We lease service equipment to hotels of 100 to 400 rooms, where night staff lose hours carrying small orders upstairs.
We need a hotel delivery robot that takes one order at a time from reception to the room, hands it to the guest and returns to charge by itself.

1. Volume is 1,000 a year. Works cost is at most €3,000, with tooling spread over three years.
2. It carries 10 kg in one closed compartment of at least 18 litres. The opening is at least 200 x 200 mm. Goods lie between 500 and 1,000 mm above the floor, within reach from a wheelchair.
3. It passes a 700 mm opening, and can turn round in it, with at least 80 mm free on each side. It is no taller than 1,100 mm and no heavier than 55 kg.
4. Laden, it travels at 0.8 m/s on carpet and tile, climbs ramps of 1 in 10, and crosses 10 mm steps and 30 mm gaps at lift doors.
5. It holds on a ramp without power, yet staff can push it away with a flat battery.
6. It works 4 hours on a charge. Our dock gives 29.4 V and 7 A through two sprung contacts, 80 mm apart and 116 mm above the floor, which reach up to 30 mm into the robot.
7. It calls lifts by the hotel's LoRa radio and rings the room over the hotel's network.
8. It slows near people and glass, never drives down stairs, and stops on touch. The closing door presses with no more than 60 N. A push of a fifth of the robot's weight, 900 mm up, must not overturn it.
9. Guests see its state from every side.
10. Spilt drinks must not reach the electrics. The door lasts 40,000 cycles.
11. One technician changes the battery on site in ten minutes, with hand tools and the robot standing.
12. The maker builds light machines. It has no welders, and two fitters assemble each robot.

---

**What 700 mm and 57 kg decide**

An opening of 700 mm with 80 mm free each side allows a turning circle of 540 mm. I take 510: a round skirt of radius 250 and a bumper that reaches 255.

Empty mass is budgeted at 47 kg, so 57 kg laden, or 559 N. A 1 in 10 ramp asks 56 N, rolling about 17 N (0.03), and a gentle start of 0.5 m/s² another 28 N: 101 N in all.

**Two driven wheels in the middle**

The wheels must lie on the body's centre. With the axle 100 mm toward one end, the turning circle grows to 2 x (255 + 100) = 710 mm. Four swivel casters keep the body level.

Each wheel then gives 50 N, or 4.2 N m at a radius of 82.5 mm. Bought hub servo motors give 5 N m rated and 10 peak, and 1.5 m/s at 174 rpm. Gearmotors about 60 mm across inboard of each wheel would reach 112 mm above the floor, and fill the openings in the bottom plate where the motor leads now swing.

A spring-applied 5 N m brake in each hub holds the robot without power. The ramp needs 2.3 N m of it. A key-locked button with its own small battery lifts the brakes for pushing.

**Keeping the tyres on the floor**

Rigid wheels among four casters would lose grip in any hollow. Each motor therefore hangs in its own trailing arm, cut from 19 mm aluminium plate, with about 15 mm of travel each way. A spring of 3.9 N/mm, pressed in by 20 mm, gives 78 N. With about 35 N of wheel and arm, each tyre bears 113 N. Over a 10 mm hollow it keeps 74 N.

The pivot lies 120 mm ahead of the axle and 48 mm high, so 48/120 = 0.4 of the thrust presses the tyre down. A ramp start needs friction of 50/133 = 0.38. Rubber washers on steel pins end the travel.

**Weight low, goods high**

Goods above 500 mm put the compartment on top and everything heavy below. The two chassis plates are steel, 9.5 and 4.8 mm thick, and weigh 19 kg before their cut-outs. Deck, roof and uprights are aluminium.

With no welders, the frame is laser-cut plate, turned posts and sawn profile, joined by screws. None of that needs a mould; only the two door jambs need an extrusion die of their own.

**A door that sinks**

A hinged door 266 mm wide would swing far outside the turning circle. A rising one would stand near 1,150 mm. The door sinks 250 mm instead, behind a black panel, into height that the layout leaves free.

A worm gearmotor drives a toothed belt, and the door's carrier runs on two ball guides. The worm locks itself, so no latch is needed. One turn of the 20-tooth pulley moves 60 mm; 100 rpm gives 100 mm/s. The motor's 0.45 N m over 9.55 mm is 47 N, against about 12 N of door, skin and carrier, and the current limit stands at 50 N. Safety edges under the roof and the cap's brow reverse the door at about 10 N.

A flat clear skin behind the door keeps goods off the drive. The liner is a tub whose floor lies 72 mm below its sill. A rubber lip at the sill sheds spills into it, and a gutter with a hose takes what gets past.

**Seeing people, glass and stairs**

One 270 degree laser scanner looks out 186 mm above the floor; its slot passes 253 degrees, less two narrow pillars. Four sonars find glass, and a depth camera sees what stands higher. A range sensor watches the floor 1,335 mm ahead of the casters. From 1.5 m/s the brakes' 121 N, given friction of 0.68, stop 57 kg in 0.53 m, plus 0.15 m of delay: about 0.7 m. Four drop sensors back it up.

The bumper leads the skirt by 10 mm. From 0.15 m/s on the level, 2 mm go in switching and 5 in braking, so the brakes would have to bite within 0.02 s. Down a 1 in 10 ramp only 121 - 56 = 65 N brake it, and take 10 mm. The model still allows 0.15 m/s within 300 mm of anything seen, or backward; the controller must be held to 0.05 m/s. With the 0.1 s of delay reckoned above, that takes 8 mm down the ramp, switching included; it has to be tested. A narrow doorway, with 0.3 m of approach and 0.5 m of the robot's own length, then takes at least 16 s, and a lift must stay open that long; whether the hotels' lifts can is a question for the buyer, still open.

**Covers and the cost aim**

The covers are 3 mm mouldings, mostly ABS, with screw tabs and pads moulded in. Formed sheet needs cheaper tools, but also trimming and bonded fixings on every piece. Over 3,000 robots, a €30,000 tool adds €10 to each.

The cost aim also decides how the covers divide. One tool makes all four LED carriers, one both halves of the light ring, one both side strips. The side rails fit left and right. There are still 17 moulds.

The light ring shows the robot's state all round. The door is tinted polycarbonate, so the compartment's lamp glows through it.

**Power and wiring**

The battery is 25.9 V and 20 Ah. Four fifths of 518 Wh feeds 101 W for 4.1 hours. Brass contacts 38 mm wide, 80 mm apart, face the dock, and a diode keeps them dead away from it.

Wheel driver, computer, router, lift radio and tablet are bought. Three boards of our own handle power, real-time control and the door. The stop button closes the brakes at once and drops the drive relays about a second later. Motor leads rise in slack loops through bays in the bottom plate. Two trunks climb the uprights on the leading side to tablet and camera.

**Assembly and service**

Posts, casters and sprung drives go on the bottom plate, then contacts, scanner and cover plate. Door drive, electronics tray, deck, liner and roof follow. Door, cap and shells come next, and the skirts last.

Four screws free the door-side skirt and two more the keeper plate; the battery then slides out by its strap. The leading skirt also has four screws, and bares the scanner and contacts.

**Check against the brief**

- Cost: not costed; pieces, tools and fitters' hours must be priced against the €3,000 before release. Shared tools, the screwed frame and bought drives serve it; 17 moulds and 19 kinds of screw work against it.
- Compartment: met. It holds 20 litres between 565 and 885 mm. The opening is 234 mm wide and 225 high, from the open door's edge to the safety edge.
- Payload of 10 kg: met for the drive by the torques above.
- Passage: met, with 95 mm each side. Height: met, 970 mm. Mass: met, 47 kg by budget.
- Speed and ramp: met by calculation, at 4.2 of 5 N m. Wet stone and deep carpet remain to be tested.
- Steps: to be tested. A 75 mm caster at a 10 mm edge needs 0.93 of its load as thrust, about 155 N for the leading pair. That takes 6.4 N m a wheel and friction of 0.54.
- Gaps: met driving straight across, where a caster sinks 3 mm. Missed if the robot turns there: a caster wheel is 24 mm wide, and drops into a 30 mm gap that it lies along. The controller must therefore run straight until the casters trail, then cross sills square, and neither turn nor reverse until all casters are over; the model doesn't have this rule yet. Staff who push the robot must do the same.
- Holding and pushing: met by calculation, for about an hour and a half of pushing on the small battery.
- Four hours: to be tested. 4.1 hours leaves little for an ageing battery: with 3% of its capacity gone it misses, so the pack must grow or the load shrink.
- Dock: met. The contacts lie 21 mm behind the bumper's face.
- Lifts and room calls: to be tested in a hotel.
- Slowing near people and glass, and stairs: to be tested.
- Stop on touch: to be tested at 0.05 m/s for what meets the bumper, 48 to 68 mm above the floor over the leading 120 degrees. Missed elsewhere, also backward. Backing must be held to 0.05 m/s. Before release it needs switching strips all round, and higher up too, that lead the covers by 10 mm, which the 540 mm circle allows, and stop it at a force still to be tested.
- Door force: to be tested, for the impact above the 50 N limit.
- Overturning: missed. A fifth of the weight is 92 N. When the casters have swung forward, the rear pair stands 129 mm behind the axle: 461 x 129/900 = 66 N at most, and it starts to lean at about half of that, since the sprung tyres bear 226 N. Meeting it needs at least 180 mm, and a turning circle near 610. I keep the passage. From the side the robot starts to lean at about 19 N, or 14 N with the casters swung inward, the price of free wheels. Before release it needs fixed feet near the skirt's edge that clear 10 mm steps and catch it, tried with 92 N from every side; the lines between them must run well beyond those 180 mm, since leaning brings its weight nearer. If that fails, the passage must give way. The model still lacks these feet and the switching strips all round.
- State seen from all sides: met by the ring.
- Spills, 40,000 door cycles and the ten-minute battery change: to be tested.
- No welding: met; joints are screwed, pressed, clamped or bonded. Two fitters a robot, at 1,000 a year: to be tested.

design.py (build123d, millimetres) builds the pieces and their assembly, and ends with product, the parts list, where each made piece names the folder of its shop programs. Its other words: bodies: what moves as one, the first standing still; joins: how the copies of a body hold; joints: a tree, each at 0 in the pose drawn; stops: copies that meet at the end of a range; couples: gears, screws, belts and cables; rolls: how it runs on the floor; springs: their two ends; order: each copy with the way it comes from, and how far; show: about six seconds of the product at work; along: threaded on before the wire is fixed; carries: the load of its use; yearly: how many are made in a year; spec: the ratings, loads, sizes and flows of such a product; drives: what moves each axis; tools: tool points with their payload; harnesses: wires and cables with their ends, holds and runs, cut to length. Part 1 of 4:

FILE: design.py
"""Hotel delivery robot: two braked hub motors on independent trailing arms, four casters, one compartment behind a door that sinks.
The door faces -y, the wheel axle lies along x, and the robot travels toward +y."""
from functools import cache
from math import asin, atan2, cos, degrees, pi, radians, sin, sqrt, tan

from build123d import *


BOTH = (-1, 1)
FRONT, BACK = BOTH
ABOVE, BELOW, AHEAD, BEHIND, LEFT, RIGHT = [0, 0, 1], [0, 0, -1], [0, -1, 0], [0, 1, 0], [-1, 0, 0], [1, 0, 0]
UP = (Align.CENTER, Align.CENTER, Align.MIN)
DOWN = (Align.CENTER, Align.CENTER, Align.MAX)
CLEAR, SINK_M3 = {3: 3.4, 4: 4.5, 5: 5.5, 6: 6.6}, 6.8
COARSE_M4, SLOT_M4 = 4.8, 6  # ISO 273 coarse, and the length of the slots that take up a large moulding's shrinkage

# ---------------------------------------------------------------- sizes of the covers
WALL, SEAM, DRAFT = 3, 0.5, tan(radians(1))
RIM_BEVEL = tan(radians(5))
GATE_SINK, RIM_POCKET_R = 0.8, 60  # the pocket that takes the upper shell's gate vestige
CORNER_R, ROOT_R = WALL / 2, WALL / 4  # inside corners between walls, and roots of ribs
SKIRT_R, SKIRT_WIDEST, SKIRT_CROWN = 250, 148, 460
SKIRT_FOOT, SKIRT_TOP, SKIRT_CURL, SKIRT_MOUTH, SKIRT_LAND = 40, 222.5, 7, 228, 38.8
NECK_R, NECK_T, TONGUE_H = 239.7, 2.5, 4.5
NOSE_R, NOSE_Y = 251, -6  # the leading skirt's bulge is cut back to this upright cylinder, which gives the bumper its stroke
RING_FOOT, RING_TOP, RING_R = SKIRT_TOP + 0.05, 245, 243.6
KEY_W, KEY_H = 1.4, 9
BODY_FOOT, BELT_LINE = RING_TOP + 0.8, 630
SHOULDER_R, SHOULDER_Z, TAPER = 205, 880, 0.7
FLARE_Z, FLARE_R = 540, 1600
# The top edge of the white shells as (y, z), from the sill over the shoulder and down under the cap's lobe.
SHOULDER = [(-152.5, 610), (-149, 680), (-146, 745), (-143, 800), (-135, 834), (-117, 855), (-85, 867), (-45, 875),
            (0, 884), (45, 893), (82, 897), (110, 888), (134, 860), (155, 816), (178, 780), (200, 769), (225, 765)]
SHOULDER_PEAK = 76
# Half the U as (x, z): the black panel's edge, and the outer edge of the white bevel round it.
U_EDGE = [(138.5, 650), (133.5, 600), (125, 553), (106, 495), (75, 445), (39, 418), (0, 409)]
U_BORDER = [(143, 650), (141, 599), (137, 549), (121, 478), (90, 411), (47, 370), (0, 357)]
U_R, LEDGE_R, LEDGE_W, PANEL_T, TAPE = 204.5, 201, 14, 2.5, 0.1
BADGE_D, BADGE_Z, BADGE_T, BADGE_R = 112, 541, 0.3, LEDGE_R + TAPE + PANEL_T + 0.02
STRIP_W, STRIP_FOOT, STRIP_TOP, STRIP_T = 34, 420, 772, 2.5
CAP_R, CAP_Z, CAP_SLOPE, CAP_CROWN, CAP_EDGE = 199, 940, 11.3, 1330, 6
# Half the cap's front edge as (x, y).
BROW = [(190, -150), (147, -135), (122, -119), (100, -101), (80, -96), (60, -106), (36, -120), (0, -127)]
CAP_HEM = [(-215, 800), (-120, 800), (-95, 850), (80, 884), (110, 872), (170, 762), (215, 752)]  # lies behind the shells
PLINTH = Plane((0, 0, 950.5), (1, 0, 0), (0, -sin(radians(6)), cos(radians(6))))
PLINTH_W, PLINTH_FRONT, PLINTH_R, PLINTH_DEPTH, PLINTH_BLEND = 206, -4, 190, 26, 8
SCREEN, SCREEN_Y = (168, 108), 70  # window over an 8 inch display
DOOR_R, DOOR_W, DOOR_FOOT, DOOR_CORNER, DOOR_CURL, DOOR_TRAVEL = 195, 266, 535, 25, 20, 250
DOOR_WELL_R = 5.5
LIP = Plane((0, 0, 918), (1, 0, 0), (0, -cos(radians(CAP_SLOPE)), -sin(radians(CAP_SLOPE))))
SKIN_Y, SKIN_W, SKIN_FOOT, SKIN_TOP = -101, 260, 622, 894  # the door's flat inner skin, flush with the edge of its lip
DOOR_RIBS, TENON_Z, TENON_H = (-70, 0, 70), 885, 6  # these tenons raise and lower the skin
# Four spacers hold the skin to the door. They pass beside the door plate, and the lower two stop 5 over the deck
SKIN_SCREWS, SPACER_L, SPACER_THREAD, INSERT_L, SKIN_PLAY = [(sx * 100, z) for sx in BOTH for z in (820, 872)], 45, 8, 6, 1
SPACER_Y = SKIN_Y - WALL - SPACER_L
LIP_GAP, BROW_EDGE, BROW_PLUG = 2, (228, 8, 6), -110  # a safety edge forms the foot of the cap's brow, wherever that overhangs the lip
LIP_EDGE = [(150, -124), (120, -124), (108, SKIN_Y)]  # half the door's back edge as (x, y)
PAN_R, PAN_Z, PAN_TOP = 226, 25, 44
PAN_LEAN = tan(radians(4))  # of the wall's inner face, on which the mould shuts in the casters' opening
SCAN_Z, SCAN_SLOT, SCAN_BRIDGE = 186, 20, 16  # the slot ends 16 short of the seam and passes 253 of the scanner's 270 degrees
SCAN_PILLAR_X, SCAN_PILLAR_W = 174, 6  # two pillars feed and stiffen the band over the slot
BUMPER_Z, BUMPER_H, BUMPER_R, BUMPER_WALL, BUMPER_ARC, BUMPER_PLUG = 58, 20, 255, 1.2, 120, 40  # on the leading side
SONAR_Z, SONAR_ANGLES, BARREL_HOLE, SONAR_SINK, SONAR_L = SKIRT_WIDEST, (-62, -24, 24, 62), 22.5, 25, 18  # they lie flush
CONTACT_WINDOW, CONTACT_Z = (124, 26), 116
GRILLE_X, GRILLE_Z, GRILLE_PITCH = 88, 590, 9
STOP_ANGLE, STOP_Z = 45, 915  # the stop button stands proud of the cap at its leading right corner
RELEASE_AT, POWER_AT, FAN_AT = (26, 505), (-26, 505), (0, 425)  # (x, z) on the leading side
SWITCH_WELL, DUCT_R = (112, 60), 34  # power switch and brake release stand in a well; a duct leads from the fan to its slots
CAMERA_Z, CAMERA_WINDOW = 914.5, (144, 45)
TAB_W, SKIRT_TABS, SHELL_TAB = 16, [(75, 208), (180, 129)], (176, 84)  # hidden screws
SHELL_SCREWS, SHELL_SCREW_Y, PEGS, PEG_D, PEG_HOLE = (450, 600, 660, 745), 8, (490, 705), 3, 6.5  # under the strips
SKIRT_SCREW_Z, SKIRT_SCREW_PITCH = 186, 20  # two screws at each end hold either skirt

# ---------------------------------------------------------------- sizes of the chassis
THIN, THICK, PLATE_T, DECK_T, BASE_T = 1.9, 3.04, 4.76, 6.35, 9.53  # stock sheet
PLATE_R, CASTER_H, POST_H, POST_D = 232, 95, 106, 15.875
BOTTOM_TOP = CASTER_H + BASE_T
COVER_Z = BOTTOM_TOP + POST_H
COVER_TOP = COVER_Z + PLATE_T
POSTS = [(sx * x, y) for x, y in ((78, 100), (100, -72), (114, -155)) for sx in BOTH]  # in the scanner's blind quarter, clear of the battery's way out
END_TAP, END_DRILL = 14, 19
WHEEL_R, WHEEL_W, TRACK = 82.5, 46, 370
AXLE_D, AXLE_FLATS, AXLE_END, RIM_R = 15, 12, 131, 64
HUB_BEARINGS = (-21, 10)
# Each wheel trails its pivot by 120, and the pivot lies 48 high: 0.4 of the thrust loads the tyre at a step, and 0.4 of the braking holds the tail down.
ARM_X, ARM_T, ARM_L, ARM_RISE, ARM_EYE, SWING = 143, 19.05, 125, 16, 12, 7.5  # the wheel moves 15 each way
ARM_HEAD, ARM_PAD, ARM_FOOT, AXLE_SEAT = 44, 18, 0.5 - AXLE_FLATS / 2, AXLE_D + 0.1
PIVOT_Y, PIVOT_Z = ARM_L * cos(radians(ARM_RISE)), WHEEL_R - ARM_L * sin(radians(ARM_RISE))
PIN_D, PIN_L, BUSH_D, BUSH_L, BUSH_FLANGE, DOWEL_D, DOWEL_L, PRESS = 12, 40, 14, 9, 1, 4, 16, 0.03
PIVOT_BLOCK, FORK_W, FORK_TOP, FORK_LEAD = (38.1, 25.4), ARM_T + 2 * BUSH_FLANGE + 0.3, 25, 1
PIVOTS = [(s * ARM_X, PIVOT_Y) for s in BOTH]
PIVOT_SCREWS, PIVOT_DOWELS, DOWEL_HOLE = [(s * 11, s * 5) for s in BOTH], [(s * 13, -s * 7) for s in BOTH], 4.1
# Each arm swings by itself. A rubber washer on a headed pin in its inner face ends the travel both ways
WASHER_AT, WASHER_X, WASHER_D, WASHER_T = 85, 122, 26, 14
SPIGOT_D, SPIGOT_OVER, SPIGOT_L, SPIGOT_LEAD, RELIEF_D, RELIEF_W = 14, 0.02, 18, 1, 13.4, 2
STOP_PIN_X, STOP_PIN_D, STOP_HEAD_D, STOP_HEAD_T = ARM_X - ARM_T / 2, 16, 19.05, 3
STOP_PIN_L = STOP_PIN_X - WASHER_X + WASHER_T / 2
DROOP_W, DROOP_WEB, DROOP_SCREWS = 30, 60, [(s * 8, 76) for s in BOTH]
DROOP_STOPS = [(s * (WASHER_X + (WASHER_T - DROOP_W) / 2), 0) for s in BOTH]
SEAT_Z, SEAT_D, SEAT_FLANGE, SEAT_H, SEAT_TIP = WHEEL_R + ARM_PAD, 30, 3, 13, 17
# 3.9 N/mm and 78 N a spring as fitted: each tyre bears 113 N at rest, and 137 N at rated thrust. More preload would let it nod when it brakes.
SPRING_D, SPRING_WIRE, SPRING_COILS, SPRING_FREE = 28, 2.8, 10, 124
SPRING_H, SEAT_ROOT = COVER_Z - SEAT_Z - 2 * SEAT_FLANGE, SPRING_D - 2 * SPRING_WIRE - 0.4
SPRINGS = [(s * ARM_X, 0) for s in BOTH]
CLAMP_SCREWS = [(0, s * 14.5) for s in BOTH]
CLAMP_Z = WHEEL_R - AXLE_FLATS / 2 - BASE_T
# The casters keep the body level, and stand as far out as they can swivel: within bottom rim and drain hose on the door side, within skirt and pivot blocks on the leading side.
CASTERS = [(sx * x, y) for x, y in ((75, -147), (70, 161)) for sx in BOTH]
CASTER_R, CASTER_TRAIL, CASTER_PLATE = 37.5, 18, 2.5
CASTER_SWEEP = CASTER_R + CASTER_TRAIL + 1
CASTER_NOTCH_R = CASTER_SWEEP + 2.5  # in the leading skirt's lip, which hangs far from its screws
CASTER_HOLES = [(sx * 21, sy * 21) for sx in BOTH for sy in BOTH]
PAN_TOWERS = [(0, 0), *((sx * x, y) for x, y in ((179, -103), (140, 152)) for sx in BOTH)]
BATTERY, BATTERY_Y, PAD, PAD_T, PAD_FOAM = (92, 170, 78), -45, (44, 11), 3.5, 5
BATTERY_Z = COVER_Z - 1 - BATTERY[2]
HOLDER_SCREWS = [(sx * 60, BATTERY_Y + sy * 70) for sx in BOTH for sy in BOTH]
HOLDER_TIE = (55, 165)  # (y, z)
LEAD_BAY, LEAD_BAYS = (54, 50), [(sx * 72, 20) for sx in BOTH]
KEEPER_Y, KEEPER_W, KEEPER_SCREWS = BATTERY_Y - BATTERY[1] / 2 - PAD_T, 50, [(sx * 16, BATTERY_Z - 13) for sx in BOTH]
SCANNER_Y, SCANNER_Z = 200, SCAN_Z - 47.4
SCANNER_SCREWS = [(sx * 20, SCANNER_Y + y) for sx in BOTH for y in (-20, 20)]
SCANNER_W, SCANNER_SPAN, SCANNER_BRIDGE, SCANNER_FEET = 50, 126, (174, 205), [(sx * 77, 198) for sx in BOTH]
BAFFLE_Z, BAFFLE_R, BAFFLE_ANGLE, BAFFLE_WING, BAFFLE_TABS, BAFFLE_BREAK = 175.5, 246, 37, (34, 299), (80, 225), 0.4
# One drop sensor looks 105 ahead of each tyre, one 51 ahead of the leading casters, and one 47 behind the trailing casters.
DROP_SENSORS, DROP_FACE, DROP_L, DROP_HOLE = [(-TRACK / 2, 105), (0, 194), (TRACK / 2, 105), (0, -212)], CASTER_H - 11, 30, 8.4
SKIRT_RAIL_SCREWS = [(sx * 218, sy * 7) for sx in BOTH for sy in BOTH]
BLOCK, BLOCK_Y, CONTACT_X, CONTACT_W, CONTACT_T = (120, 28.575, 19.05), 217, 40, 38, 1.52
BLOCK_TOP = BOTTOM_TOP + BLOCK[2]
BLOCK_SCREWS = [(sx * 8, BLOCK_Y) for sx in BOTH]
CONTACTS, CONTACT_STUD = [(sx * CONTACT_X, 0) for sx in BOTH], (0, BLOCK_Y - 5)
CONTACT_HOLES, INSERT_HOLE = [(sx * 10, CONTACT_STUD[1]) for sx in BOTH], 5
GROMMET_HOLE, GROMMET_BORE = 28, 24
COVER_GROMMETS, COVER_TIE = [(-54, 62), (54, 62), (-18, 100), (18, 100), (100, 55)], (-112, 82)
CONTACT_TIES, SONAR_TIES, BATTERY_TIES = [(sx * 23, 126) for sx in BOTH], [(sx * 112, 135) for sx in BOTH], [(-34, -95), (-34, 40)]
DROP_TIES = [(-x, y) for x, y in BATTERY_TIES]
CARRIER_R, CARRIER_H, CARRIER_ARC, CARRIER_FOOT_R, CARRIER_FOOT_AT = 209, 28, 86, 196, 30
RING_POST_R, RING_POST_AT, RING_POST_TOP = 235.5, 40, RING_TOP - 2.6
QUARTERS = (45, 135, 225, 315)
LED_Z, LED_COUNT = 234, 76

# ---------------------------------------------------------------- sizes of the frame and compartment
UPRIGHT, LOWER_H, UPPER_H, DECK_R, ROOF_R = 20, 340, 323, 203.5, 193
DECK_Z = COVER_TOP + LOWER_H
DECK_TOP = DECK_Z + DECK_T
ROOF_Z = DECK_TOP + UPPER_H
ROOF_TOP = ROOF_Z + PLATE_T
LOWER_UPRIGHTS = [(sx * 150, y) for y in (70, -75) for sx in BOTH]
UPPER_UPRIGHTS = [(sx * 148, 92) for sx in BOTH]
JAMBS, JAMB_DOWEL = [(sx * 144, -113) for sx in BOTH], (0, 10)
TRUNKS = [(sx * 150, 43) for sx in BOTH]
RAIL_W, RAIL_FOOT = 28, 160
RAIL_SCREWS = [(sx * x, 0) for sx in BOTH for x in (168, 182)]
LINER, LINER_FRONT, LINER_CORNERS, LINER_DRAFT = (245, 280, 320), -93, (4, 110), 0.6 * DRAFT
SILL_Z, DOORWAY_W, LINER_GATE = 637, 234, (0, 40)
WIPER, WIPER_Z = [(-5, 0), (6, 0), (10.6, 4), (9.9, 4.7), (5.6, 1.5), (-5, 1.5)], SILL_Z - 6  # its section as (up, out); the lip is drawn 0.5 into the skin
ROOF_EDGE, DOOR_EDGE, DOOR_EDGE_PLUG = SKIN_Y + 2, (224, 10, 12), 10
LINER_EARS = [(sx * 136, y) for sx in BOTH for y in (-70, 15)]
CAP_BOSSES = [(sx * x, y) for x, y in ((166, -62), (176, 30)) for sx in BOTH]
TABLET, TABLET_BOX, GASKET_T, GASKET_FOAM = (194, 126, 12), (80, 100, 17), 2, 3
STRAP_X, STRAP_Y, STRAP_W, STRAP_STEP = 60, (-18, 152), 14, 14
TABLET_SCREWS = [(sx * STRAP_X, SCREEN_Y + sy * 37.5) for sx in BOTH for sy in BOTH]
TABLET_BACK = PLINTH.offset(-WALL - GASKET_T - TABLET[2])

# ---------------------------------------------------------------- sizes of the door drive
DRIVE_FACE, DRIVE_W, DRIVE_TOP = -120, 160, 620
DRIVE_BACK = DRIVE_FACE + THICK
DRIVE_FEET = [(sx * 60, -100) for sx in BOTH]
DRIVE_HEADS = [(sx * 42, DECK_Z + DECK_T / 2) for sx in BOTH]
GUIDE_X, GUIDE_FOOT, GUIDE_L, GUIDE_H = 62, 280, 320, 13  # MGN12 rail and block
GUTTER, GUTTER_TOP, GUTTER_FLOOR, GUTTER_FALL = (278, 27), 384, 363, 1.2  # under the deck's slot and the open door's skin
GUTTER_NOTCH, GUTTER_CORNER = (14, 12), PANEL_T / 2
GUTTER_Y, GUTTER_SCREWS = DRIVE_BACK + GUTTER[1] / 2, [(sx * 46, GUTTER_TOP + 6) for sx in BOTH]
DRAIN, DRAIN_HOLE, HOSE_D, HOSE_BORE, HOSE_TOP, SPOUT_L = (-128, GUTTER_Y), 13, 12, 8, 358, 15
GUIDE_HOLES, BLOCK_THREAD = range(10, GUIDE_L, 25), 3.5
CARRIER, CARRIER_Z = (224, 45), 562.5
CARRIER_FACE = DRIVE_FACE - GUIDE_H - THICK
BLOCK_HOLES = [(sx * 10, sz * 10) for sx in BOTH for sz in BOTH]
DOOR_SCREWS, CARRIER_EAR = [(sx * 100, z) for sx in BOTH for z in (551, 615)], 24
PULLEY_TEETH, BELT_PITCH, BELT_L, BELT_W, BELT_T, BELT_Y = 20, 3, 777, 9, 1.2, -161  # HTD 3M
PULLEY_R = PULLEY_TEETH * BELT_PITCH / (2 * pi) - 0.38
MOTOR_Z, GEARBOX_T = 250, 27
IDLER_Z = MOTOR_Z + (BELT_L - PULLEY_TEETH * BELT_PITCH) / 2
IDLER_POST, IDLER_NOSE_D, IDLER_NOSE_L, IDLER_TAP, IDLER_DRILL = 35, 10, 2, 10, 14
IDLER_W = 2 * (DRIVE_FACE - IDLER_POST - BELT_Y)
MOTOR_HOLES = [(x, sz * 14) for x in (-14, 28) for sz in BOTH]
ANGLE_SCREWS = [(28, CARRIER_Z + sz * 6) for sz in BOTH]
BELT_SCREWS = [BELT_Y + s * 8 for s in BOTH]
BUFFER_D, STOP_POST_D = 12, 8.7
BUFFERS = [(30, CARRIER_Z + (CARRIER[1] + BUFFER_D) / 2), (30, CARRIER_Z - (CARRIER[1] + BUFFER_D) / 2 - DOOR_TRAVEL)]
TARGET, TARGET_H = (-30, CARRIER_Z - 15.5), 4  # a bolt's head, which the inductive end switches see over the last 4 mm each way
END_SWITCHES = [(TARGET[0], TARGET[1] - down) for down in (0, DOOR_TRAVEL)]
SENSOR, SENSOR_HOLES, SENSOR_SLOT = (8, 28, GUIDE_H - TARGET_H - 1), [(0, -10), (0, -18)], (0, -48)  # flat, so that the skin passes behind the plate

# ---------------------------------------------------------------- sizes of the electrics
TRAY, TRAY_Z = (320, 190), 385
TRAY_Y = LOWER_UPRIGHTS[0][1] + UPRIGHT / 2
TRAY_BACK = TRAY_Y + THICK
TRAY_SCREWS = [(x, TRAY_Z + sz * 75) for sz in BOTH for x, _ in LOWER_UPRIGHTS[:2]]
TRAY_TIES, DRIVE_TIES = [(0, 305), (0, 465), (0, 420), (126, 468), (36, 468)], [(TARGET[0], 455), (TARGET[0], 375)]
BRAKE_TIES = [(-30, 345), (-14, 335)]
BOARD_T, STANDOFF_H = 1.6, 10
# Each board's size, its middle as (x, z), and the y of the sheet face that its standoffs are pressed in from.
BOARDS = {"power": ((96, 170), (-88, 385), TRAY_Y), "control": ((90, 100), (88, 350), TRAY_Y), "door": ((84, 70), (0, 305), DRIVE_FACE)}
# Each boxed unit's size, its middle, and the holes in its flanges.
DRIVER, DRIVER_AT, DRIVER_HOLES = (136, 97, 31), (0, -39), [(sx * 73, sy * 30) for sx in BOTH for sy in BOTH]
COMPUTER, COMPUTER_AT, COMPUTER_HOLES = (120, 110, 42), (76, 401), [(sx * 25, sy * 61) for sx in BOTH for sy in BOTH]
ROUTER, ROUTER_AT, ROUTER_HOLES = (96, 70, 28), (-72, 395), [(0, sy * 41) for sy in BOTH]
RADIO, RADIO_AT, RADIO_HOLES = (56, 30, 16), (80, 432), [(sx * 33, 0) for sx in BOTH]
LAMP, LAMP_AT, LAMP_HOLES = (120, 16, 6), (0, -50), [(sx * 65, 0) for sx in BOTH]
SPEAKER, SPEAKER_R, SPEAKER_ANGLE, SPEAKER_HOLES = (44, 12, 52), 196, 25, [(sx * 27, 0) for sx in BOTH]
SPEAKERS = [Rot(0, 0, -s * SPEAKER_ANGLE) * Pos(0, SPEAKER_R) for s in BOTH]
CAMERA, CAMERA_TILT, CAMERA_SCREWS = (90, 25, 25), 35, [(sx * 22.5, 0) for sx in BOTH]  # it sees the floor from 0.4 m ahead of the skirt
CAMERA_BACK = Plane((0, 180, 930), LEFT, (0, cos(radians(CAMERA_TILT)), -sin(radians(CAMERA_TILT)))).offset(-CAMERA[2])
CAMERA_FEET = [(sx * 20, 106) for sx in BOTH]
# Beside the camera, the stair sensor ranges a strip of floor 860 wide, 1335 ahead of the casters. Laden, from 1.5 m/s and 0.1 s late, the robot stops in 710.
RANGER, RANGER_AT, RANGER_SCREWS = (20, 20, 20), (58, -14), [(sx * 6, 0) for sx in BOTH]
RESERVE, RESERVE_AT, RESERVE_HOLES = (78, 40, 38), (-88, 125), [(sx * 44, 0) for sx in BOTH]
PANEL_Y, PANEL_W, SWITCH_L, PANEL_HOLE = 180, 100, 36, 22.3  # holes for 22 mm switches to IEC 60947
PANEL_SCREWS = [(sx * 35, PANEL_Y - 18) for sx in BOTH]
FAN, FAN_HOLES = (60, 60, 15), [(sx * 25, sz * 25) for sx in BOTH for sz in BOTH]
# Width, height and depth of the socket for each standard plug.
MOUTHS = {"XT60": (15.9, 8.6, 8), "MR30": (12.1, 5.9, 6), "RJ45": (13.9, 13.4, 13), "USB-A": (16.4, 8.4, 12), "USB-C": (12.4, 6.9, 6.5),
          "JST XH 2": (7.7, 6.1, 5), **{f"JST PH {k}": (2 * k + 2.2, 4.9, 4.5) for k in (2, 3, 4, 8)}}
# Each unit's sockets in its own frame: plug, mouth, way out, row of pins.
SOCKETS = {
    "Battery": {"out": ("XT60", (-32, -BATTERY[1] / 2, 32), AHEAD, RIGHT)},
    "Laser scanner": {"dc": ("JST PH 2", (-12, -SCANNER_W / 2, 14), AHEAD, RIGHT), "lan": ("RJ45", (12, -SCANNER_W / 2, 22), AHEAD, RIGHT)},
    "Sonar": {"bus": ("JST PH 4", (0, 0, -SONAR_L), BELOW, RIGHT)},
    "Wheel driver": {"dc": ("XT60", (-DRIVER[0] / 2, 0, 15), LEFT, ABOVE), "can": ("JST PH 3", (0, DRIVER[1] / 2, 18), BEHIND, RIGHT),
                     **{f"{use} {k}": (kind, (s * x, 38, DRIVER[2]), ABOVE, RIGHT)
                        for k, s in enumerate(BOTH, 1) for use, kind, x in (("phases", "MR30", 58), ("encoder", "JST PH 8", 39))}},
    "Computer": {"dc": ("JST XH 2", (-48, -COMPUTER[1] / 2, 28), AHEAD, RIGHT), "serial": ("JST PH 3", (-30, -COMPUTER[1] / 2, 28), AHEAD, RIGHT),
                 "scanner": ("RJ45", (24, -COMPUTER[1] / 2, 25), AHEAD, RIGHT), "lan": ("RJ45", (-40, 44, COMPUTER[2]), ABOVE, RIGHT),
                 "usb": ("USB-A", (47, COMPUTER[1] / 2, 28), BEHIND, RIGHT)},
    "Router": {"dc": ("JST PH 2", (36, -ROUTER[1] / 2, 20), AHEAD, RIGHT), "lan": ("RJ45", (18, 20, ROUTER[2]), ABOVE, RIGHT),
               "tablet": ("RJ45", (-36, ROUTER[1] / 2, 18), BEHIND, RIGHT)},
    "Lift radio": {"serial": ("JST PH 4", (10, 5, RADIO[2]), ABOVE, RIGHT)},
    "Tablet": {name: (kind, (s * TABLET_BOX[0] / 2, y, -9), (s, 0, 0), BEHIND) for name, kind, s, y in (
        ("lan", "RJ45", -1, -24), ("dc", "JST XH 2", -1, -6), ("speaker 1", "JST PH 2", -1, 8), ("speaker 2", "JST PH 2", 1, -25))},
    "Compartment lamp": {"dc": ("JST PH 2", (0, 0, 0), BELOW, RIGHT)},
    "Depth camera": {"usb": ("USB-C", (-CAMERA[0] / 2, 0, 9), LEFT, ABOVE)},
    "Door edge": {"out": ("JST PH 3", (0, DOOR_EDGE_PLUG, 0), ABOVE, RIGHT)},
    "Brow edge": {"out": ("JST PH 2", tuple(LIP.from_local_coords((0, LIP_GAP + BROW_EDGE[2], -BROW_PLUG))), tuple(-LIP.z_dir), RIGHT)},
    "Stair sensor": {"out": ("JST PH 3", (0, -RANGER[1] / 2, 6), AHEAD, RIGHT)},
    "Bumper": {"out": ("JST PH 2", (0, 235, BUMPER_Z), AHEAD, RIGHT)},
}


# ---------------------------------------------------------------- helpers
def mirrored(half):
    """Both halves of an outline that ends on x = 0 or beside it."""
    return [*half, *((-x, v) for x, v in reversed(half) if x)]


def facing(side, y=0):
    """The plane at y, as seen from that side: its normal points out of the front or the back, its second axis up."""
    return Plane((0, y, 0), (-side, 0, 0), (0, side, 0))


def turned(points):
    """A solid of revolution about z from (radius, z) corners."""
    with BuildPart() as p:
        with BuildSketch(Plane.XZ):
            Polygon(*points, align=None)
        revolve()
    return p.part


def drafted(plane, size, radius, depth, draft=DRAFT):
    """A rounded rectangle, slot or circle that grows by the draft along the plane's normal."""
    with BuildPart() as p:
        for step in (0, depth):
            grow = step * draft
            w, h = size[0] + 2 * grow, size[1] + 2 * grow
            with BuildSketch(plane.offset(step)):
                if 2 * radius >= max(size):
                    Circle(w / 2)
                elif 2 * radius >= min(size):
                    SlotOverall(max(w, h), min(w, h), rotation=90 * (h > w))
                else:
                    RectangleRounded(w, h, radius + grow)
        loft()
    return p.part


def opening(x, z, size, radius, y):
    """A moulded opening in a back cover, starting at y."""
    return drafted(facing(BACK, y).shift_origin((x, y, z)), size, radius, 45)


def half_space(side):
    return Solid.make_box(700, 400, 1100, Plane((-350, side * (200 + SEAM / 2) - 200, -50)))


def moulded(skin, room, holes=()):
    """A moulding: its outer body less the room that the core takes, less holes drilled at (plane, diameter, depth, countersink)."""
    with BuildPart() as p:
        add(skin)
        add(room, mode=Mode.SUBTRACT)
        for plane, d, depth, sink in holes:
            mouth = [(sink / 2, 1), (sink / 2, 0), (d / 2, (d - sink) / 2)] if sink else [(d / 2, 1)]
            add(plane * turned([(0, 1), *mouth, (d / 2, -depth), (0, -depth)]), mode=Mode.SUBTRACT)
    return p.part


def rooted(room, features, radius):
    """The room less the wells, towers or ribs that stand in it, each rounded where it meets the wall."""
    with BuildPart() as p:
        add(room)
        add(features, mode=Mode.SUBTRACT)
        fillet(new_edges(room, *features, combined=p.part), radius)
    return p.part


def tab_plane(x, y, z, up):
    return Plane((x, y, z), (0, y, 0), (0, 0, up))


def tab(*at, ribbed=False, seat_w=7):
    """A screw tab on a cover half, from its hole out to the wall. Only its narrow seat has no draft."""
    tip, root, seat = -7, 63, 0.7
    with BuildPart() as p:
        for along in (tip, root):
            with BuildSketch(Plane.YZ.offset(along)), Locations((0, (WALL + seat) / 2)):
                Rectangle(TAB_W + 4 * along * DRAFT, WALL - seat + 1.1 * along * DRAFT)
        loft()
        with BuildSketch():
            Polygon((tip, -seat_w / 2), (root, -seat_w / 2 - 0.7), (root, seat_w / 2 + 0.7), (tip, seat_w / 2), align=None)
        extrude(amount=WALL / 2)
        split(bisect_by=Plane((tip + 3, 0, 0), z_dir=(0.3, 0, 1)))  # lead-in
        for s in BOTH * ribbed:
            for along, thick, high in ((-2, 1.3, 2), (45, 2.2, 40)):
                with BuildSketch(Plane.YZ.offset(along)), Locations((s * (TAB_W / 2 - 1.4), WALL / 2)):
                    Rectangle(thick, high, align=(Align.CENTER, Align.MIN))
            loft()
    return tab_plane(*at) * p.part


def screw_pad(screw, side):
    """A flat inside a cover half, where a screw beside the seam draws it to a rail."""
    return drafted(Plane(screw.from_local_coords((-10 * side, 0, 1.1)), screw.z_dir, (0, side, 0)), (1.9, 12), 0.3, 20, 0.55 * DRAFT)


def countersunk(screw):
    return screw.offset(WALL + 0.2), CLEAR[3], 6, SINK_M3


def radial(angle, r, z):
    """The upright plane that looks outward at this angle from the leading side."""
    way = Vector(sin(radians(angle)), cos(radians(angle)))
    return Plane(way * r + Vector(0, 0, z), (0, 0, 1), way)


# ---------------------------------------------------------------- skirt, bottom rim and light ring
def skirt_r(z, inset=0):
    return SKIRT_R - SKIRT_CROWN + sqrt((SKIRT_CROWN - inset) ** 2 - (z - SKIRT_WIDEST) ** 2)


def skirt_body(inset):
    foot, top = SKIRT_FOOT + inset, SKIRT_TOP - 0.3 - 1.5 * inset
    neck, mouth = NECK_R - NECK_T * bool(inset), SKIRT_MOUTH - 2 * (not inset)
    step, tip = SKIRT_TOP - inset / 2, SKIRT_TOP + inset
    lip = foot - (skirt_r(foot, inset) - mouth) * 2 * RIM_BEVEL
    with BuildPart() as p:
        with BuildSketch(Plane.XZ) as s:
            with BuildLine():
                ThreePointArc(*[(skirt_r(z, inset), z) for z in (foot, SKIRT_WIDEST, top)])
                Polyline((skirt_r(top, inset), top), *[(neck, z) for z in sorted({step, tip})], (0, tip + neck * RIM_BEVEL),
                         (0, 15 - 2 * inset), (mouth, lip - 1 - 2 * inset), (mouth, lip), (skirt_r(foot, inset), foot))
            make_face()
            fillet(s.vertices().sort_by_distance((skirt_r(foot), foot))[0], SKIRT_CURL - inset)
        revolve()
    return p.part


def skirt_tabs(side):
    """Four ribbed tabs lie under the bottom plate, and bear the robot when it is lifted by the skirt; four lie on the cover plate."""
    return [(sx * x, side * y, z, up) for z, up in zip((CASTER_H, COVER_TOP), BOTH) for x, y in SKIRT_TABS for sx in BOTH]


def nose(inset):
    return Pos(0, NOSE_Y) * Rot(0, 0, 180) * drum(NOSE_R - inset, 0, 300)


def caster_bay():
    """Notches in the leading skirt's lip, through which the casters swing when the robot backs."""
    return [Pos(x, y) * Rot(0, 0, 180) * drum(CASTER_NOTCH_R, PAN_Z, PAN_TOP + 6) for x, y in CASTERS[2:]]


def sonar_plane(angle):
    return Plane(Pos(0, NOSE_Y) * radial(angle, NOSE_R, SONAR_Z).location)


def skirt_rail_plane(y=0, up=0, sx=1):
    """The outer face of the rail behind the skirts' seam, its normal outward."""
    lean = asin((SKIRT_SCREW_Z - SKIRT_WIDEST) / SKIRT_CROWN)
    x = skirt_r(SKIRT_SCREW_Z, WALL) - 0.7 - up * tan(lean)
    return Plane((sx * x, y, SKIRT_SCREW_Z + up), (0, 1, 0), (sx * cos(lean), 0, sin(lean)))


def skirt_screws(side):
    return [skirt_rail_plane(side * SHELL_SCREW_Y, s * SKIRT_SCREW_PITCH / 2, sx) for sx in BOTH for s in BOTH]


@cache
def skirt_mould(side):
    """Each half is screwed from the sides only and slides out while the robot stands: the front for the battery, the back for scanner, contacts and sonars."""
    with BuildPart() as skin:
        add(skirt_body(0) & half_space(side))
        split(bisect_by=Plane.XY.offset(SKIRT_LAND))  # a flat under the lip takes the gate
        split(bisect_by=Plane.XY.offset(SKIRT_TOP), keep=Keep.BOTTOM)
        if side == BACK:
            add(nose(0), mode=Mode.INTERSECT)
            slot = turned([(r, SCAN_Z + s * (SCAN_SLOT / 2 + (r - 246) * 2 * RIM_BEVEL)) for r, s in ((240, -1), (260, -1), (260, 1), (240, 1))])
            pillars = [drafted(Plane((s * SCAN_PILLAR_X, 150, SCAN_Z), RIGHT, BEHIND), (SCAN_PILLAR_W + 1, 60), 2, 50, -DRAFT) for s in BOTH]
            add((slot & (Pos(0, SCAN_BRIDGE) * half_space(BACK))) - pillars, mode=Mode.SUBTRACT)
            add(opening(0, CONTACT_Z, CONTACT_WINDOW, 3, 224), mode=Mode.SUBTRACT)
    with BuildPart() as room:
        add(skirt_body(WALL))
        if side == BACK:
            add(nose(WALL), mode=Mode.INTERSECT)
            add(caster_bay())
        add([tab(*at, ribbed=at[2] == CASTER_H, seat_w=3) for at in skirt_tabs(side)], mode=Mode.SUBTRACT)
        # a lead-in under the light ring
        add(turned([(0, SKIRT_TOP - 3), (NECK_R - 1.7, SKIRT_TOP - 3), (NECK_R - 1.7, SKIRT_TOP - 1.2), (NECK_R + 1.3, SKIRT_TOP + 0.4), (0, SKIRT_TOP + 0.4)]))
    holes = [countersunk(s) for s in skirt_screws(side)]
    if side == BACK:
        holes += [(sonar_plane(a), BARREL_HOLE, 6, SONAR_SINK) for a in SONAR_ANGLES] + [(radial(BUMPER_PLUG, skirt_r(BUMPER_Z) + 1, BUMPER_Z), 11, 7, 0)]
    return skin.part, room.part, holes


def make_front_skirt():
    return moulded(*skirt_mould(FRONT))


def make_back_skirt():
    return moulded(*skirt_mould(BACK))


def towers():
    """The bottom rim hangs from the bottom plate by these"""
    with BuildPart() as p:
        add(turned([(0, PAN_Z), (12, PAN_Z), (9.5, CASTER_H), (0, CASTER_H)]))
        fillet(p.edges().sort_by(Axis.Z)[-1], CORNER_R + PANEL_T)
    return [Pos(x, y) * p.part for x, y in PAN_TOWERS]


def tower_hollows():
    with BuildPart() as p:
        add(turned([(0, PAN_Z - 1), (9.5, PAN_Z - 1), (7, CASTER_H - WALL), (0, CASTER_H - WALL)]))
        fillet(p.edges().sort_by(Axis.Z)[-1], CORNER_R)
    return [Pos(x, y) * p.part for x, y in PAN_TOWERS]


@cache
def bottom_rim_mould():
    with BuildPart() as pan:
        add(turned([(0, PAN_Z), (PAN_R - 0.7, PAN_Z), (PAN_R, PAN_TOP), (0, PAN_TOP)]))
        fillet(pan.edges().sort_by(Axis.Z)[0], 4)
        add(towers())
    with BuildPart() as skin:
        add(rooted(pan.part, tower_hollows(), CORNER_R + PANEL_T))
        with BuildSketch(Plane.XY.offset(CASTER_H)):  # the middle hole centres the rim, and the slots point at it
            Circle(COARSE_M4 / 2)
            for x, y in PAN_TOWERS[1:]:
                with Locations((x, y)):
                    SlotOverall(SLOT_M4, COARSE_M4, rotation=degrees(atan2(y, x)))
        extrude(amount=-WALL, mode=Mode.SUBTRACT)
        under = lambda x, y: Plane((x, y, PAN_Z + WALL + 0.5), (1, 0, 0), (0, 0, -1))
        (trailing_w, behind), (leading_w, ahead) = [(2 * (x + CASTER_SWEEP), y) for x, y in CASTERS[1::2]]
        add(drafted(under(0, behind), (trailing_w, 2 * CASTER_SWEEP), CASTER_SWEEP, 5), mode=Mode.SUBTRACT)
        add(drafted(under(0, ahead + CASTER_SWEEP).offset(-17), (leading_w, 4 * CASTER_SWEEP), CASTER_SWEEP, 22), mode=Mode.SUBTRACT)  # open on the leading side
        add([drafted(under(x, y), (14, 14), 7, 5) for x, y in [*DROP_SENSORS, DRAIN] if behind < y < ahead], mode=Mode.SUBTRACT)
        add(drafted(under(0, DROP_SENSORS[-1][1] + 7), (14, 28), 7, 5), mode=Mode.SUBTRACT)  # the trailing drop sensor looks through a notch
        add([drafted(under(s * TRACK / 2, 0), (WHEEL_W + 8, 160), 20, 5) for s in BOTH], mode=Mode.SUBTRACT)
    with BuildPart() as room:
        floor, foot = PAN_Z + WALL, PAN_R - 3.8
        add(turned([(0, floor), (foot, floor), (foot + CASTER_H * PAN_LEAN, floor + CASTER_H), (0, floor + CASTER_H)]))
        fillet(room.edges().sort_by(Axis.Z)[0], CORNER_R)
    return skin.part, rooted(room.part, towers(), CORNER_R)


def make_bottom_rim():
    return moulded(*bottom_rim_mould())


@cache
def light_ring_mould():
    """Half the diffuser. It lies on the skirts and the LED carriers' posts, and its tongue stands inside the body."""
    top_r, tip = body_r(RING_TOP), RING_TOP + TONGUE_H
    neck = body_r(tip) - WALL - 0.5
    with BuildPart() as skin:
        add(Rot(0, 0, 180) * turned([(0, RING_FOOT), (RING_R, RING_FOOT), (top_r, RING_TOP), (neck + 0.8, RING_TOP), (neck, tip), (0, tip)]))
        split(bisect_by=Plane((SEAM / 2, 0, RING_FOOT), z_dir=(1, 0, -0.6 * DRAFT)))
    with BuildPart() as room:
        add(Rot(0, 0, 180) * turned([(0, RING_FOOT - 1), (RING_R - 2.8, RING_FOOT - 1), (top_r - 2.3, RING_TOP - 4),
                                     (neck - 1.7, RING_TOP - 1.5), (neck - 2.2, tip + 1), (0, tip + 1)]))
        key = drafted(Plane((neck + 2, 0, RING_TOP - KEY_H)), (7, KEY_W), 0.3, KEY_H)  # two keys lie between two of the posts
        add([Rot(0, 0, s * (QUARTERS[0] - RING_POST_AT - 0.5)) * key for s in BOTH], mode=Mode.SUBTRACT)
    return skin.part, room.part


def make_light_ring():
    return moulded(*light_ring_mould())


# ---------------------------------------------------------------- white body shells, U panel and side strips
def body_r(z):
    flare = FLARE_R - sqrt(FLARE_R ** 2 - max(FLARE_Z - z, 0) ** 2)
    return SHOULDER_R + (SHOULDER_Z - z) * tan(radians(TAPER)) + flare


def body(z0, z1, inset=0):
    """The waisted body between two heights. Its rims are bevelled across the wall, which gives them their draft and the seam its groove."""
    at = lambda z, more=0: (body_r(z) - inset - more, z)
    foot, top = z0 + WALL * RIM_BEVEL * 1.5, z1 - WALL * RIM_BEVEL * 1.5
    with BuildPart() as p:
        with BuildSketch(Plane.XZ):
            with BuildLine():
                if z0 < FLARE_Z:
                    ThreePointArc(at(foot), at((z0 + FLARE_Z) / 2), at(FLARE_Z))
                Polyline(at(max(foot, FLARE_Z)), at(top), at(z1, WALL + 0.3), (0, z1), (0, z0), at(z0, WALL + 0.3), at(foot))
            make_face()
        revolve()
    return p.part


def rail_lean(z):
    return TAPER + (z < FLARE_Z) * round(degrees((FLARE_Z - SHELL_SCREWS[0]) / FLARE_R), 1)


def rail_plane(z, y=0, sx=1):
    """The outer face of the side rail behind the shells at height z, its normal outward."""
    touch, lean = SHELL_SCREWS[0] if z < FLARE_Z else BELT_LINE, radians(rail_lean(z))
    x = body_r(touch) - WALL - 0.6 - (z - touch) * tan(lean)
    return Plane((sx * x, y, z), (0, 1, 0), (sx * cos(lean), 0, sin(lean)))


def shell_fixings(side, z0, z1, sides=BOTH):
    """What a shell between z0 and z1 has for its screws: pads and tabs inside, notches for the strips' pegs, and drilled holes."""
    screws = [rail_plane(z, side * SHELL_SCREW_Y, sx) for z in SHELL_SCREWS if z0 < z < z1 for sx in sides]
    tabs = [(sx * SHELL_TAB[0], side * SHELL_TAB[1], BELT_LINE, -1 if z0 < BELT_LINE else 1) for sx in sides]
    inside = [screw_pad(s, side) for s in screws] + [tab(*t) for t in tabs]
    notches = [Solid.make_cylinder(PEG_HOLE / 2 + 2.5, 600, Plane((-300, 0, z), z_dir=(1, 0, 0))) for z in PEGS if z0 < z < z1]
    holes = [countersunk(s) for s in screws]
    holes += [(tab_plane(*t).offset(WALL), CLEAR[3], 5, 0) for t in tabs]
    return inside, notches, holes


def u_prism(grow, draft):
    """The U, grown all round, drawn through the front wall."""
    edge = [Vector(p) for p in mirrored(U_EDGE)]
    ways = [(edge[min(k + 1, len(edge) - 1)] - edge[max(k - 1, 0)]).normalized() for k in range(len(edge))]
    with BuildPart() as p:
        for y in (-125, -235):
            more = grow + (-y - 175) * draft
            with BuildSketch(facing(FRONT, y)):
                with BuildLine():
                    u = Spline(*[e + Vector(-w.Y, w.X) * more for e, w in zip(edge, ways)])
                    Line(u @ 1, u @ 0)
                make_face()
        loft()
    return p.part


def u_scoop():
    """All that lies in front of the bevel round the U."""
    inner, outer = [], []
    for (xa, za), (xb, zb) in zip(mirrored(U_EDGE), mirrored(U_BORDER)):
        a, b = Vector(xa, -sqrt(U_R ** 2 - xa ** 2), za), Vector(xb, -sqrt(body_r(zb) ** 2 - xb ** 2), zb)
        inner.append(a - (b - a).normalized() * 2.5)
        outer.append(b + (b - a).normalized() * 10)
    steps = [0]
    for k in range(1, len(inner)):
        steps.append(steps[-1] + (inner[k] - inner[k - 1]).length)
    bevel = Face.make_surface_from_curves(*[Edge.make_spline(row, parameters=steps) for row in (inner, outer)])
    return Solid.extrude(bevel, (0, -90, 0))


def drum(r, z0=300, z1=1000):
    return Solid.make_cylinder(r, z1 - z0, Plane((0, 0, z0), (0, 1, 0), (0, 0, 1)))


def switch_well(grow):
    with BuildPart() as p:
        add(opening(0, RELEASE_AT[1], [v + 2 * grow for v in SWITCH_WELL], SWITCH_WELL[1] / 2 + grow, PANEL_Y + 5 - grow))
        fillet(p.faces().sort_by(Axis.Y)[0].edges(), PANEL_T / 2 + grow)
    return p.part

@cache
def lower_mould(side):
    top = BELT_LINE
    inside, notches, holes = shell_fixings(side, BODY_FOOT, top)
    with BuildPart() as skin:
        add(body(BODY_FOOT, top) & half_space(side))
        if side == FRONT:
            for cut in (u_prism(0, DRAFT) - drum(LEDGE_R), u_scoop(), u_prism(-LEDGE_W, DRAFT)):
                add(cut, mode=Mode.SUBTRACT)
        else:
            add([opening(s * GRILLE_X + k * GRILLE_PITCH, GRILLE_Z, (2.5, 28 - 4 * abs(k)), 1.25, 165) for s in BOTH for k in range(-3, 4)], mode=Mode.SUBTRACT)
            add([opening(FAN_AT[0], FAN_AT[1] + 8 * k, (56 - 2 * k * k, 3), 1.5, 200) for k in range(-3, 4)], mode=Mode.SUBTRACT)
            add(switch_well(0), mode=Mode.SUBTRACT)
            add([opening(*at, (34, 34), 17, PANEL_Y) for at in (RELEASE_AT, POWER_AT)], mode=Mode.SUBTRACT)
    hollow = body(BODY_FOOT - 2, top + 2, WALL)
    if side == BACK:
        duct = Plane((FAN_AT[0], PANEL_Y + WALL, FAN_AT[1]), RIGHT, BEHIND) * turned([(DUCT_R, 0), (DUCT_R + 1.3, 0), (DUCT_R + 1.8, 45), (DUCT_R - 0.5, 45)])
        hollow = rooted(rooted(hollow, [switch_well(PANEL_T)], CORNER_R), [duct], ROOT_R)
    with BuildPart() as room:
        add(hollow)
        add(notches)
        add(inside, mode=Mode.SUBTRACT)
        if side == FRONT:
            for cut in (u_prism(WALL + 1, DRAFT) - drum(LEDGE_R - PANEL_T), Pos(0, WALL) * u_scoop()):
                add(cut, mode=Mode.SUBTRACT)
        else:  # a pocket behind the seam, under the upper shell's gate
            add(Pos(0, body_r(top) - WALL / 3 - RIM_POCKET_R) * Rot(0, 0, 180) * drum(RIM_POCKET_R, top - GATE_SINK, top + 1))
    return skin.part, room.part, holes


def make_lower_front():
    return moulded(*lower_mould(FRONT))


def make_lower_back():
    return moulded(*lower_mould(BACK))


def over_shoulder():
    """All that lies above and before the top edge of the white shells."""
    with BuildPart() as p:
        with BuildSketch(Plane.YZ):
            with BuildLine():
                Spline(*SHOULDER)
                Polyline(SHOULDER[-1], (SHOULDER[-1][0], 1000), (-260, 1000), (-260, SHOULDER[0][1]), SHOULDER[0])
            make_face()
        extrude(amount=300, both=True)
    return p.part


@cache
def upper_mould(side, sides=BOTH):
    inside, notches, holes = shell_fixings(side, BELT_LINE, 910, sides)
    with BuildPart() as skin:
        add(body(BELT_LINE, 910) & half_space(side))
        add(over_shoulder(), mode=Mode.SUBTRACT)
        if len(sides) == 1:
            split(bisect_by=Plane((sides[0] * 120, 0, 0), z_dir=(sides[0], 0, 0)))
    with BuildPart() as room:
        add(body(BELT_LINE - 2, 912, WALL))
        add(notches)
        add(inside, mode=Mode.SUBTRACT)
    return skin.part, room.part, holes


def make_upper_back():
    return moulded(*upper_mould(BACK))


def make_left_cheek():
    return moulded(*upper_mould(FRONT, (-1,)))


def make_right_cheek():
    return moulded(*upper_mould(FRONT, (1,)))


@cache
def u_panel_mould():
    back, top = LEDGE_R + TAPE, BELT_LINE
    with BuildPart() as skin:
        add(turned([(0, 380), (back + PANEL_T, 380), (back + PANEL_T, top), (0, top + back * DRAFT * 2)]))
        add(u_prism(-1.2, -DRAFT), mode=Mode.INTERSECT)
    with BuildPart() as sill:  # a lip that closes the gap to the door
        add(turned([(DOOR_R + 2, top - 2), (back + 1, top - 2.3), (back + 1, top + 2), (DOOR_R + 2, top + 2)]))
        with BuildSketch():
            Polygon(*mirrored([(120, -220), (117, -140)]), align=None)
        extrude(amount=700, dir=(0, 0, 1), mode=Mode.INTERSECT)
    return skin.part, drum(back) - sill.part


def make_u_panel():
    return moulded(*u_panel_mould())


@cache
def side_strip_mould():
    with BuildPart() as skin:
        add(Rot(0, 0, 180) * body(BODY_FOOT, 800, -STRIP_T - TAPE))
        add(drafted(Plane((205, 0, (STRIP_FOOT + STRIP_TOP) / 2), (0, 1, 0), (1, 0, 0)).offset(-10),
                    (STRIP_W, STRIP_TOP - STRIP_FOOT), STRIP_W / 2, 30, -DRAFT), mode=Mode.INTERSECT)
    with BuildPart() as room:
        add(Rot(0, 0, 180) * body(BODY_FOOT, 900, -TAPE))
        r = PEG_D / 2  # pegs whose beads catch behind the side rails' grommets
        peg = turned([(0, -7), (r - 0.5, -7), (r + 0.22, -5.4), (r + 0.03, -4.7), (r + 0.13, 6), (0, 6)])
        add([Plane(rail_plane(z).origin, z_dir=(1, 0, 0)) * peg for z in PEGS], mode=Mode.SUBTRACT)
        add(drafted(Plane((body_r(STRIP_FOOT) + 1, 0, STRIP_FOOT), (0, 1, 0), (-1, 0, 0)), (12, 9), 2, 4))  # a pry notch under the lower end
    return skin.part, room.part


def make_side_strip():
    return moulded(*side_strip_mould())


# ---------------------------------------------------------------- door and cap
def door_arch(inset, spread=0, draft=-DRAFT):
    """The door's front outline with its rounded top corners, drawn along the slope of its lip."""
    with BuildPart() as p:
        for along in (70, 290):
            half = DOOR_W / 2 - inset - 20 * DRAFT + (along - 145) * draft
            with BuildSketch(LIP.offset(along)) as s:
                Polygon(*mirrored([(half + spread, -430), (half, -inset)]), align=None)
                fillet(s.vertices().group_by(Axis.Y)[-1], DOOR_CORNER - inset)
        loft()
    return p.part


def door_body(inset):
    with BuildPart() as p:
        add(door_arch(inset) & drum(DOOR_R - inset, DOOR_FOOT - 20 - inset))
        face = p.faces().filter_by(GeomType.CYLINDER).sort_by(SortBy.AREA)[-1]
        fillet(face.edges().filter_by_position(Axis.Z, DOOR_FOOT, 1000), DOOR_CURL - inset)
    return p.part


def behind_door():
    with BuildPart() as p:
        with BuildSketch(Plane.XY.offset(400)):
            Polygon(*mirrored([(250, 50), (250, LIP_EDGE[0][1]), *LIP_EDGE[1:]]), align=None)
        extrude(amount=600, dir=(0, 0, 1))
    return p.part


def door_well(r, floor, corner):
    """The inside or outside of a well for one of the door's screws, from the carrier's face outward."""
    with BuildPart() as p:
        add(turned([(0, floor), (r, floor), (r + 1, 50), (0, 50)]))
        fillet(p.edges().sort_by(Axis.Z)[0], corner)
    return p.part


@cache
def door_mould():
    wells = [facing(FRONT, CARRIER_FACE).shift_origin((x, CARRIER_FACE, z)) for x, z in DOOR_SCREWS]  # behind the U panel
    with BuildPart() as skin:
        add(door_body(0))
        add(behind_door(), mode=Mode.SUBTRACT)
        split(bisect_by=Plane.XY.offset(DOOR_FOOT))
        add([w * door_well(DOOR_WELL_R, WALL, CORNER_R) for w in wells], mode=Mode.SUBTRACT)
        drill(facing(FRONT, CARRIER_FACE), DOOR_SCREWS, CLEAR[4], WALL)
    hollow = rooted(door_body(WALL), [w * door_well(DOOR_WELL_R + PANEL_T, 0, WALL) for w in wells], CORNER_R)
    boss = turned([(2, 0), (4, 0), (4.3, -25), (1.75, -25), (2, -INSERT_L)])  # for the spacers' M3 inserts
    with BuildPart() as room:
        add(rooted(hollow, [at * boss for at in on_wall(BACK, SKIN_SCREWS, SPACER_Y)], ROOT_R))
        for x in DOOR_RIBS:
            for y, high in ((SKIN_Y, TENON_H), (SKIN_Y - WALL, 3 * TENON_H)):
                for end in (y, -DOOR_R):
                    grow = (SKIN_Y - end) * 0.55 * DRAFT
                    with BuildSketch(facing(FRONT, end)), Locations((x, TENON_Z + (high - TENON_H) / 2)):
                        Rectangle(1.4 + 2 * grow, high + 2 * grow)
                loft(ruled=True, mode=Mode.SUBTRACT)
    return skin.part, room.part


def make_door():
    return moulded(*door_mould())


def skin_blank():
    with BuildPart() as p:
        with BuildSketch():
            with Locations((0, SKIN_FOOT)):
                RectangleRounded(SKIN_W, SKIN_TOP - SKIN_FOOT, 4, align=(Align.CENTER, Align.MIN))
            with Locations(*[(x, TENON_Z) for x in DOOR_RIBS]):
                Rectangle(3, TENON_H + 0.2, mode=Mode.SUBTRACT)
        extrude(amount=WALL)
    return p.part


def make_door_skin():
    """It shuts the liner's doorway, so that goods can reach neither the lip nor the drive. It runs clear in the jambs, which bear it when goods lean on it"""
    with BuildPart() as p:
        add(skin_blank())
        with Locations(*beneath(SKIN_SCREWS, 0)):
            CounterSinkHole(CLEAR[3] / 2, SINK_M3 / 2, counter_sink_angle=90)
    return p.part


def cap_r(z):
    return CAP_R + (920 - z) * TAPER * DRAFT


def over_lip(height):
    return Plane(LIP.origin, RIGHT, LIP.y_dir).offset(height)


def before_brow(inset):
    """All that lies before the cap's bowed front edge."""
    with BuildPart() as p:
        with BuildSketch(Plane.XY.offset(900)):
            with BuildLine():
                brow = Spline(*[(x, y + 1.15 * inset - 1) for x, y in mirrored(BROW)])
                Polyline(brow @ 1, (-BROW[0][0], -260), (BROW[0][0], -260), brow @ 0)
            make_face()
        extrude(amount=200, dir=(0, 2 * DRAFT, 1), both=True)
    return p.part


def cap_dome(inset):
    """The crowned, sloping top with its bowed front edge."""
    foot = 740 - inset
    with BuildPart() as p:
        add(Rot(0, 0, -90) * turned([(0, foot), (cap_r(foot) - inset, foot), (cap_r(990) - inset, 990), (0, 990)]))
        with Locations(Vector(0, 0, CAP_Z) - LIP.y_dir * CAP_CROWN):
            Sphere(CAP_CROWN - inset, rotation=(0, 90, 0), mode=Mode.INTERSECT)
        add(before_brow(inset), mode=Mode.SUBTRACT)
        fillet([e for e in p.edges() if e.bounding_box().size.Z > 120], 12 - inset)
        fillet(p.faces().filter_by(GeomType.SPHERE).edges(), CAP_EDGE - inset)
    return p.part


def plinth(inset):
    """The raised surround of the screen."""
    with BuildPart() as p:
        for down in (inset, PLINTH_DEPTH + inset):
            with BuildSketch(PLINTH.offset(-down)) as s:
                Circle(PLINTH_R + 0.1 * down - inset)
                with Locations((0, PLINTH_FRONT - 0.5 * down + 1.1 * inset)):
                    Rectangle(PLINTH_W + 1.4 * down - 2.4 * inset, 250, align=(Align.CENTER, Align.MIN), mode=Mode.INTERSECT)
                fillet(s.vertices(), 9 + 0.4 * down - inset)
        loft()
        fillet(p.faces().sort_by(Axis.Z)[-1].edges(), CORNER_R if inset else WALL)
    return p.part


def cap_body(inset):
    """The dome, with the screen's surround blended into it."""
    dome, surround = cap_dome(inset), plinth(inset)
    with BuildPart() as p:
        add(dome)
        add(surround)
        fillet(new_edges(dome, surround, combined=p.part), PLINTH_BLEND + inset)
    return p.part


def cap_doorway():
    return door_arch(-LIP_GAP, 5, DRAFT)


def under_cap():
    """All that lies below the cap's hem and in its doorway."""
    with BuildPart() as p:
        with BuildSketch(Plane.YZ):
            Polygon((-300, CAP_HEM[0][1]), *CAP_HEM[1:], (300, CAP_HEM[-1][1]), (300, 600), (-300, 600), align=None)
        extrude(amount=300, both=True)
        add(cap_doorway())
        add(drafted(Plane(over_lip(LIP_GAP + BROW_EDGE[2]).location * Pos(0, BROW_PLUG - 30) * Rot(180, 0, 0)), (BROW_EDGE[0] + 0.4, 120), 1, 12, RIM_BEVEL))
    return p.part


def make_brow_edge():
    """A bought switching profile, as it lies when stuck under and behind the brow. Fingers on the rising lip meet it 6 before the cap"""
    long, deep, high = BROW_EDGE
    with BuildPart() as p:
        for inset, tall in ((3 * TAPE, high - TAPE), (WALL + TAPE, high + WALL)):
            add(over_lip(LIP_GAP).location * Pos(-long / 2, BROW_PLUG - 30) * Solid.make_box(long, 60, tall) & cap_dome(inset))
        add(before_brow(deep), mode=Mode.INTERSECT)
        with Locations(over_lip(LIP_GAP + high).location * Pos(0, BROW_PLUG)):
            Box(10, 14, 7, align=(Align.CENTER, Align.MAX, Align.CENTER))
        cut_sockets("Brow edge")
    return p.part


def strap_knee(y):
    """Where a strap leaves the tablet's back toward the boss at y."""
    return TABLET_BACK.from_local_coords((0, SCREEN_Y + (TABLET[1] / 2 + 1) * (1 if y > SCREEN_Y else -1)))


def strap_z(y):
    """Height of that boss's end. In front the strap steps down under the cap's slope."""
    return strap_knee(y).Z - STRAP_STEP * (y < SCREEN_Y)


def camera_opening():
    return drafted(facing(BACK, 175).shift_origin((0, 175, CAMERA_Z)), CAMERA_WINDOW, 12, 80)


def stop_plane():
    return Plane(radial(STOP_ANGLE, cap_r(STOP_Z), STOP_Z).location * Rot(0, TAPER, 0))


@cache
def cap_mould():
    with BuildPart() as skin:
        add(cap_body(0))
        add(drafted(PLINTH.shift_origin(PLINTH.from_local_coords((0, SCREEN_Y))).offset(-5), [v - 2 for v in SCREEN], 1.5, 8, 0.5), mode=Mode.SUBTRACT)
        add([under_cap(), camera_opening()], mode=Mode.SUBTRACT)
    with BuildPart() as room:
        add(cap_body(WALL))
        for x, y in CAP_BOSSES:  # for M4 inserts
            add(Pos(x, y, ROOF_TOP) * turned([(2.5, 0), (4.6, 0), (5.2, 60), (1.95, 60), (2.5, 6)]), mode=Mode.SUBTRACT)
        for x, y in [(s * STRAP_X, y) for s in BOTH for y in STRAP_Y]:  # for the tablet's straps
            add(Pos(x, y, strap_z(y)) * turned([(1.15, 0), (3, 0), (3.3, 30), (0.9, 30), (1.15, 6)]), mode=Mode.SUBTRACT)
    return skin.part, room.part, [(stop_plane(), BARREL_HOLE, 6, 0)]


def make_cap():
    return moulded(*cap_mould())


@cache
def camera_window_mould():
    cone = lambda inset: turned([(0, 840), (cap_r(840) - inset, 840), (cap_r(990) - inset, 990), (0, 990)])
    pane = drafted(facing(BACK, 175).shift_origin((0, 175, CAMERA_Z)), [v + 11 for v in CAMERA_WINDOW], 8, 25, 0)
    return cone(WALL + TAPE) & pane, cone(WALL + TAPE + 2)


def make_camera_window():
    return moulded(*camera_window_mould())


def make_badge():
    """The blank round label on the U panel."""
    r = BADGE_R
    with BuildPart() as p:
        with BuildSketch(facing(FRONT, -150)):
            with BuildLine():
                flat = [Vector(BADGE_D / 2, 0).rotate(Axis.Z, a) for a in range(0, 360, 15)]
                Spline(*[(r * sin(v.X / r), BADGE_Z + v.Y) for v in flat], periodic=True)
            make_face()
        extrude(amount=70)
        add(drum(r + BADGE_T) - drum(r), mode=Mode.INTERSECT)
    return p.part


# ---------------------------------------------------------------- chassis
def holes(points, d):
    with Locations(*points):
        Circle(d / 2, mode=Mode.SUBTRACT)


def drill(plane, points, d, depth=8):
    """Holes that reach that far to both sides of the plane."""
    with Locations(*[plane.location * Pos(*at) for at in points]):
        Cylinder(d / 2, 2 * depth, mode=Mode.SUBTRACT)


def tie_slots(plane, points, depth=8):
    """Pairs of slots that leave a bridge for a cable tie."""
    with Locations(*[plane.location * Pos(x + s * 5, y) for x, y in points for s in BOTH]):
        Box(5, 7, 2 * depth, mode=Mode.SUBTRACT)


def tapped(d, core, thread, depth):
    """A blind tapped hole along -z, with the drill's point."""
    return turned([(0, 0), (d / 2, 0), (d / 2, -thread), (core / 2, -thread), (core / 2, 0.3 * core - depth), (0, -depth)])
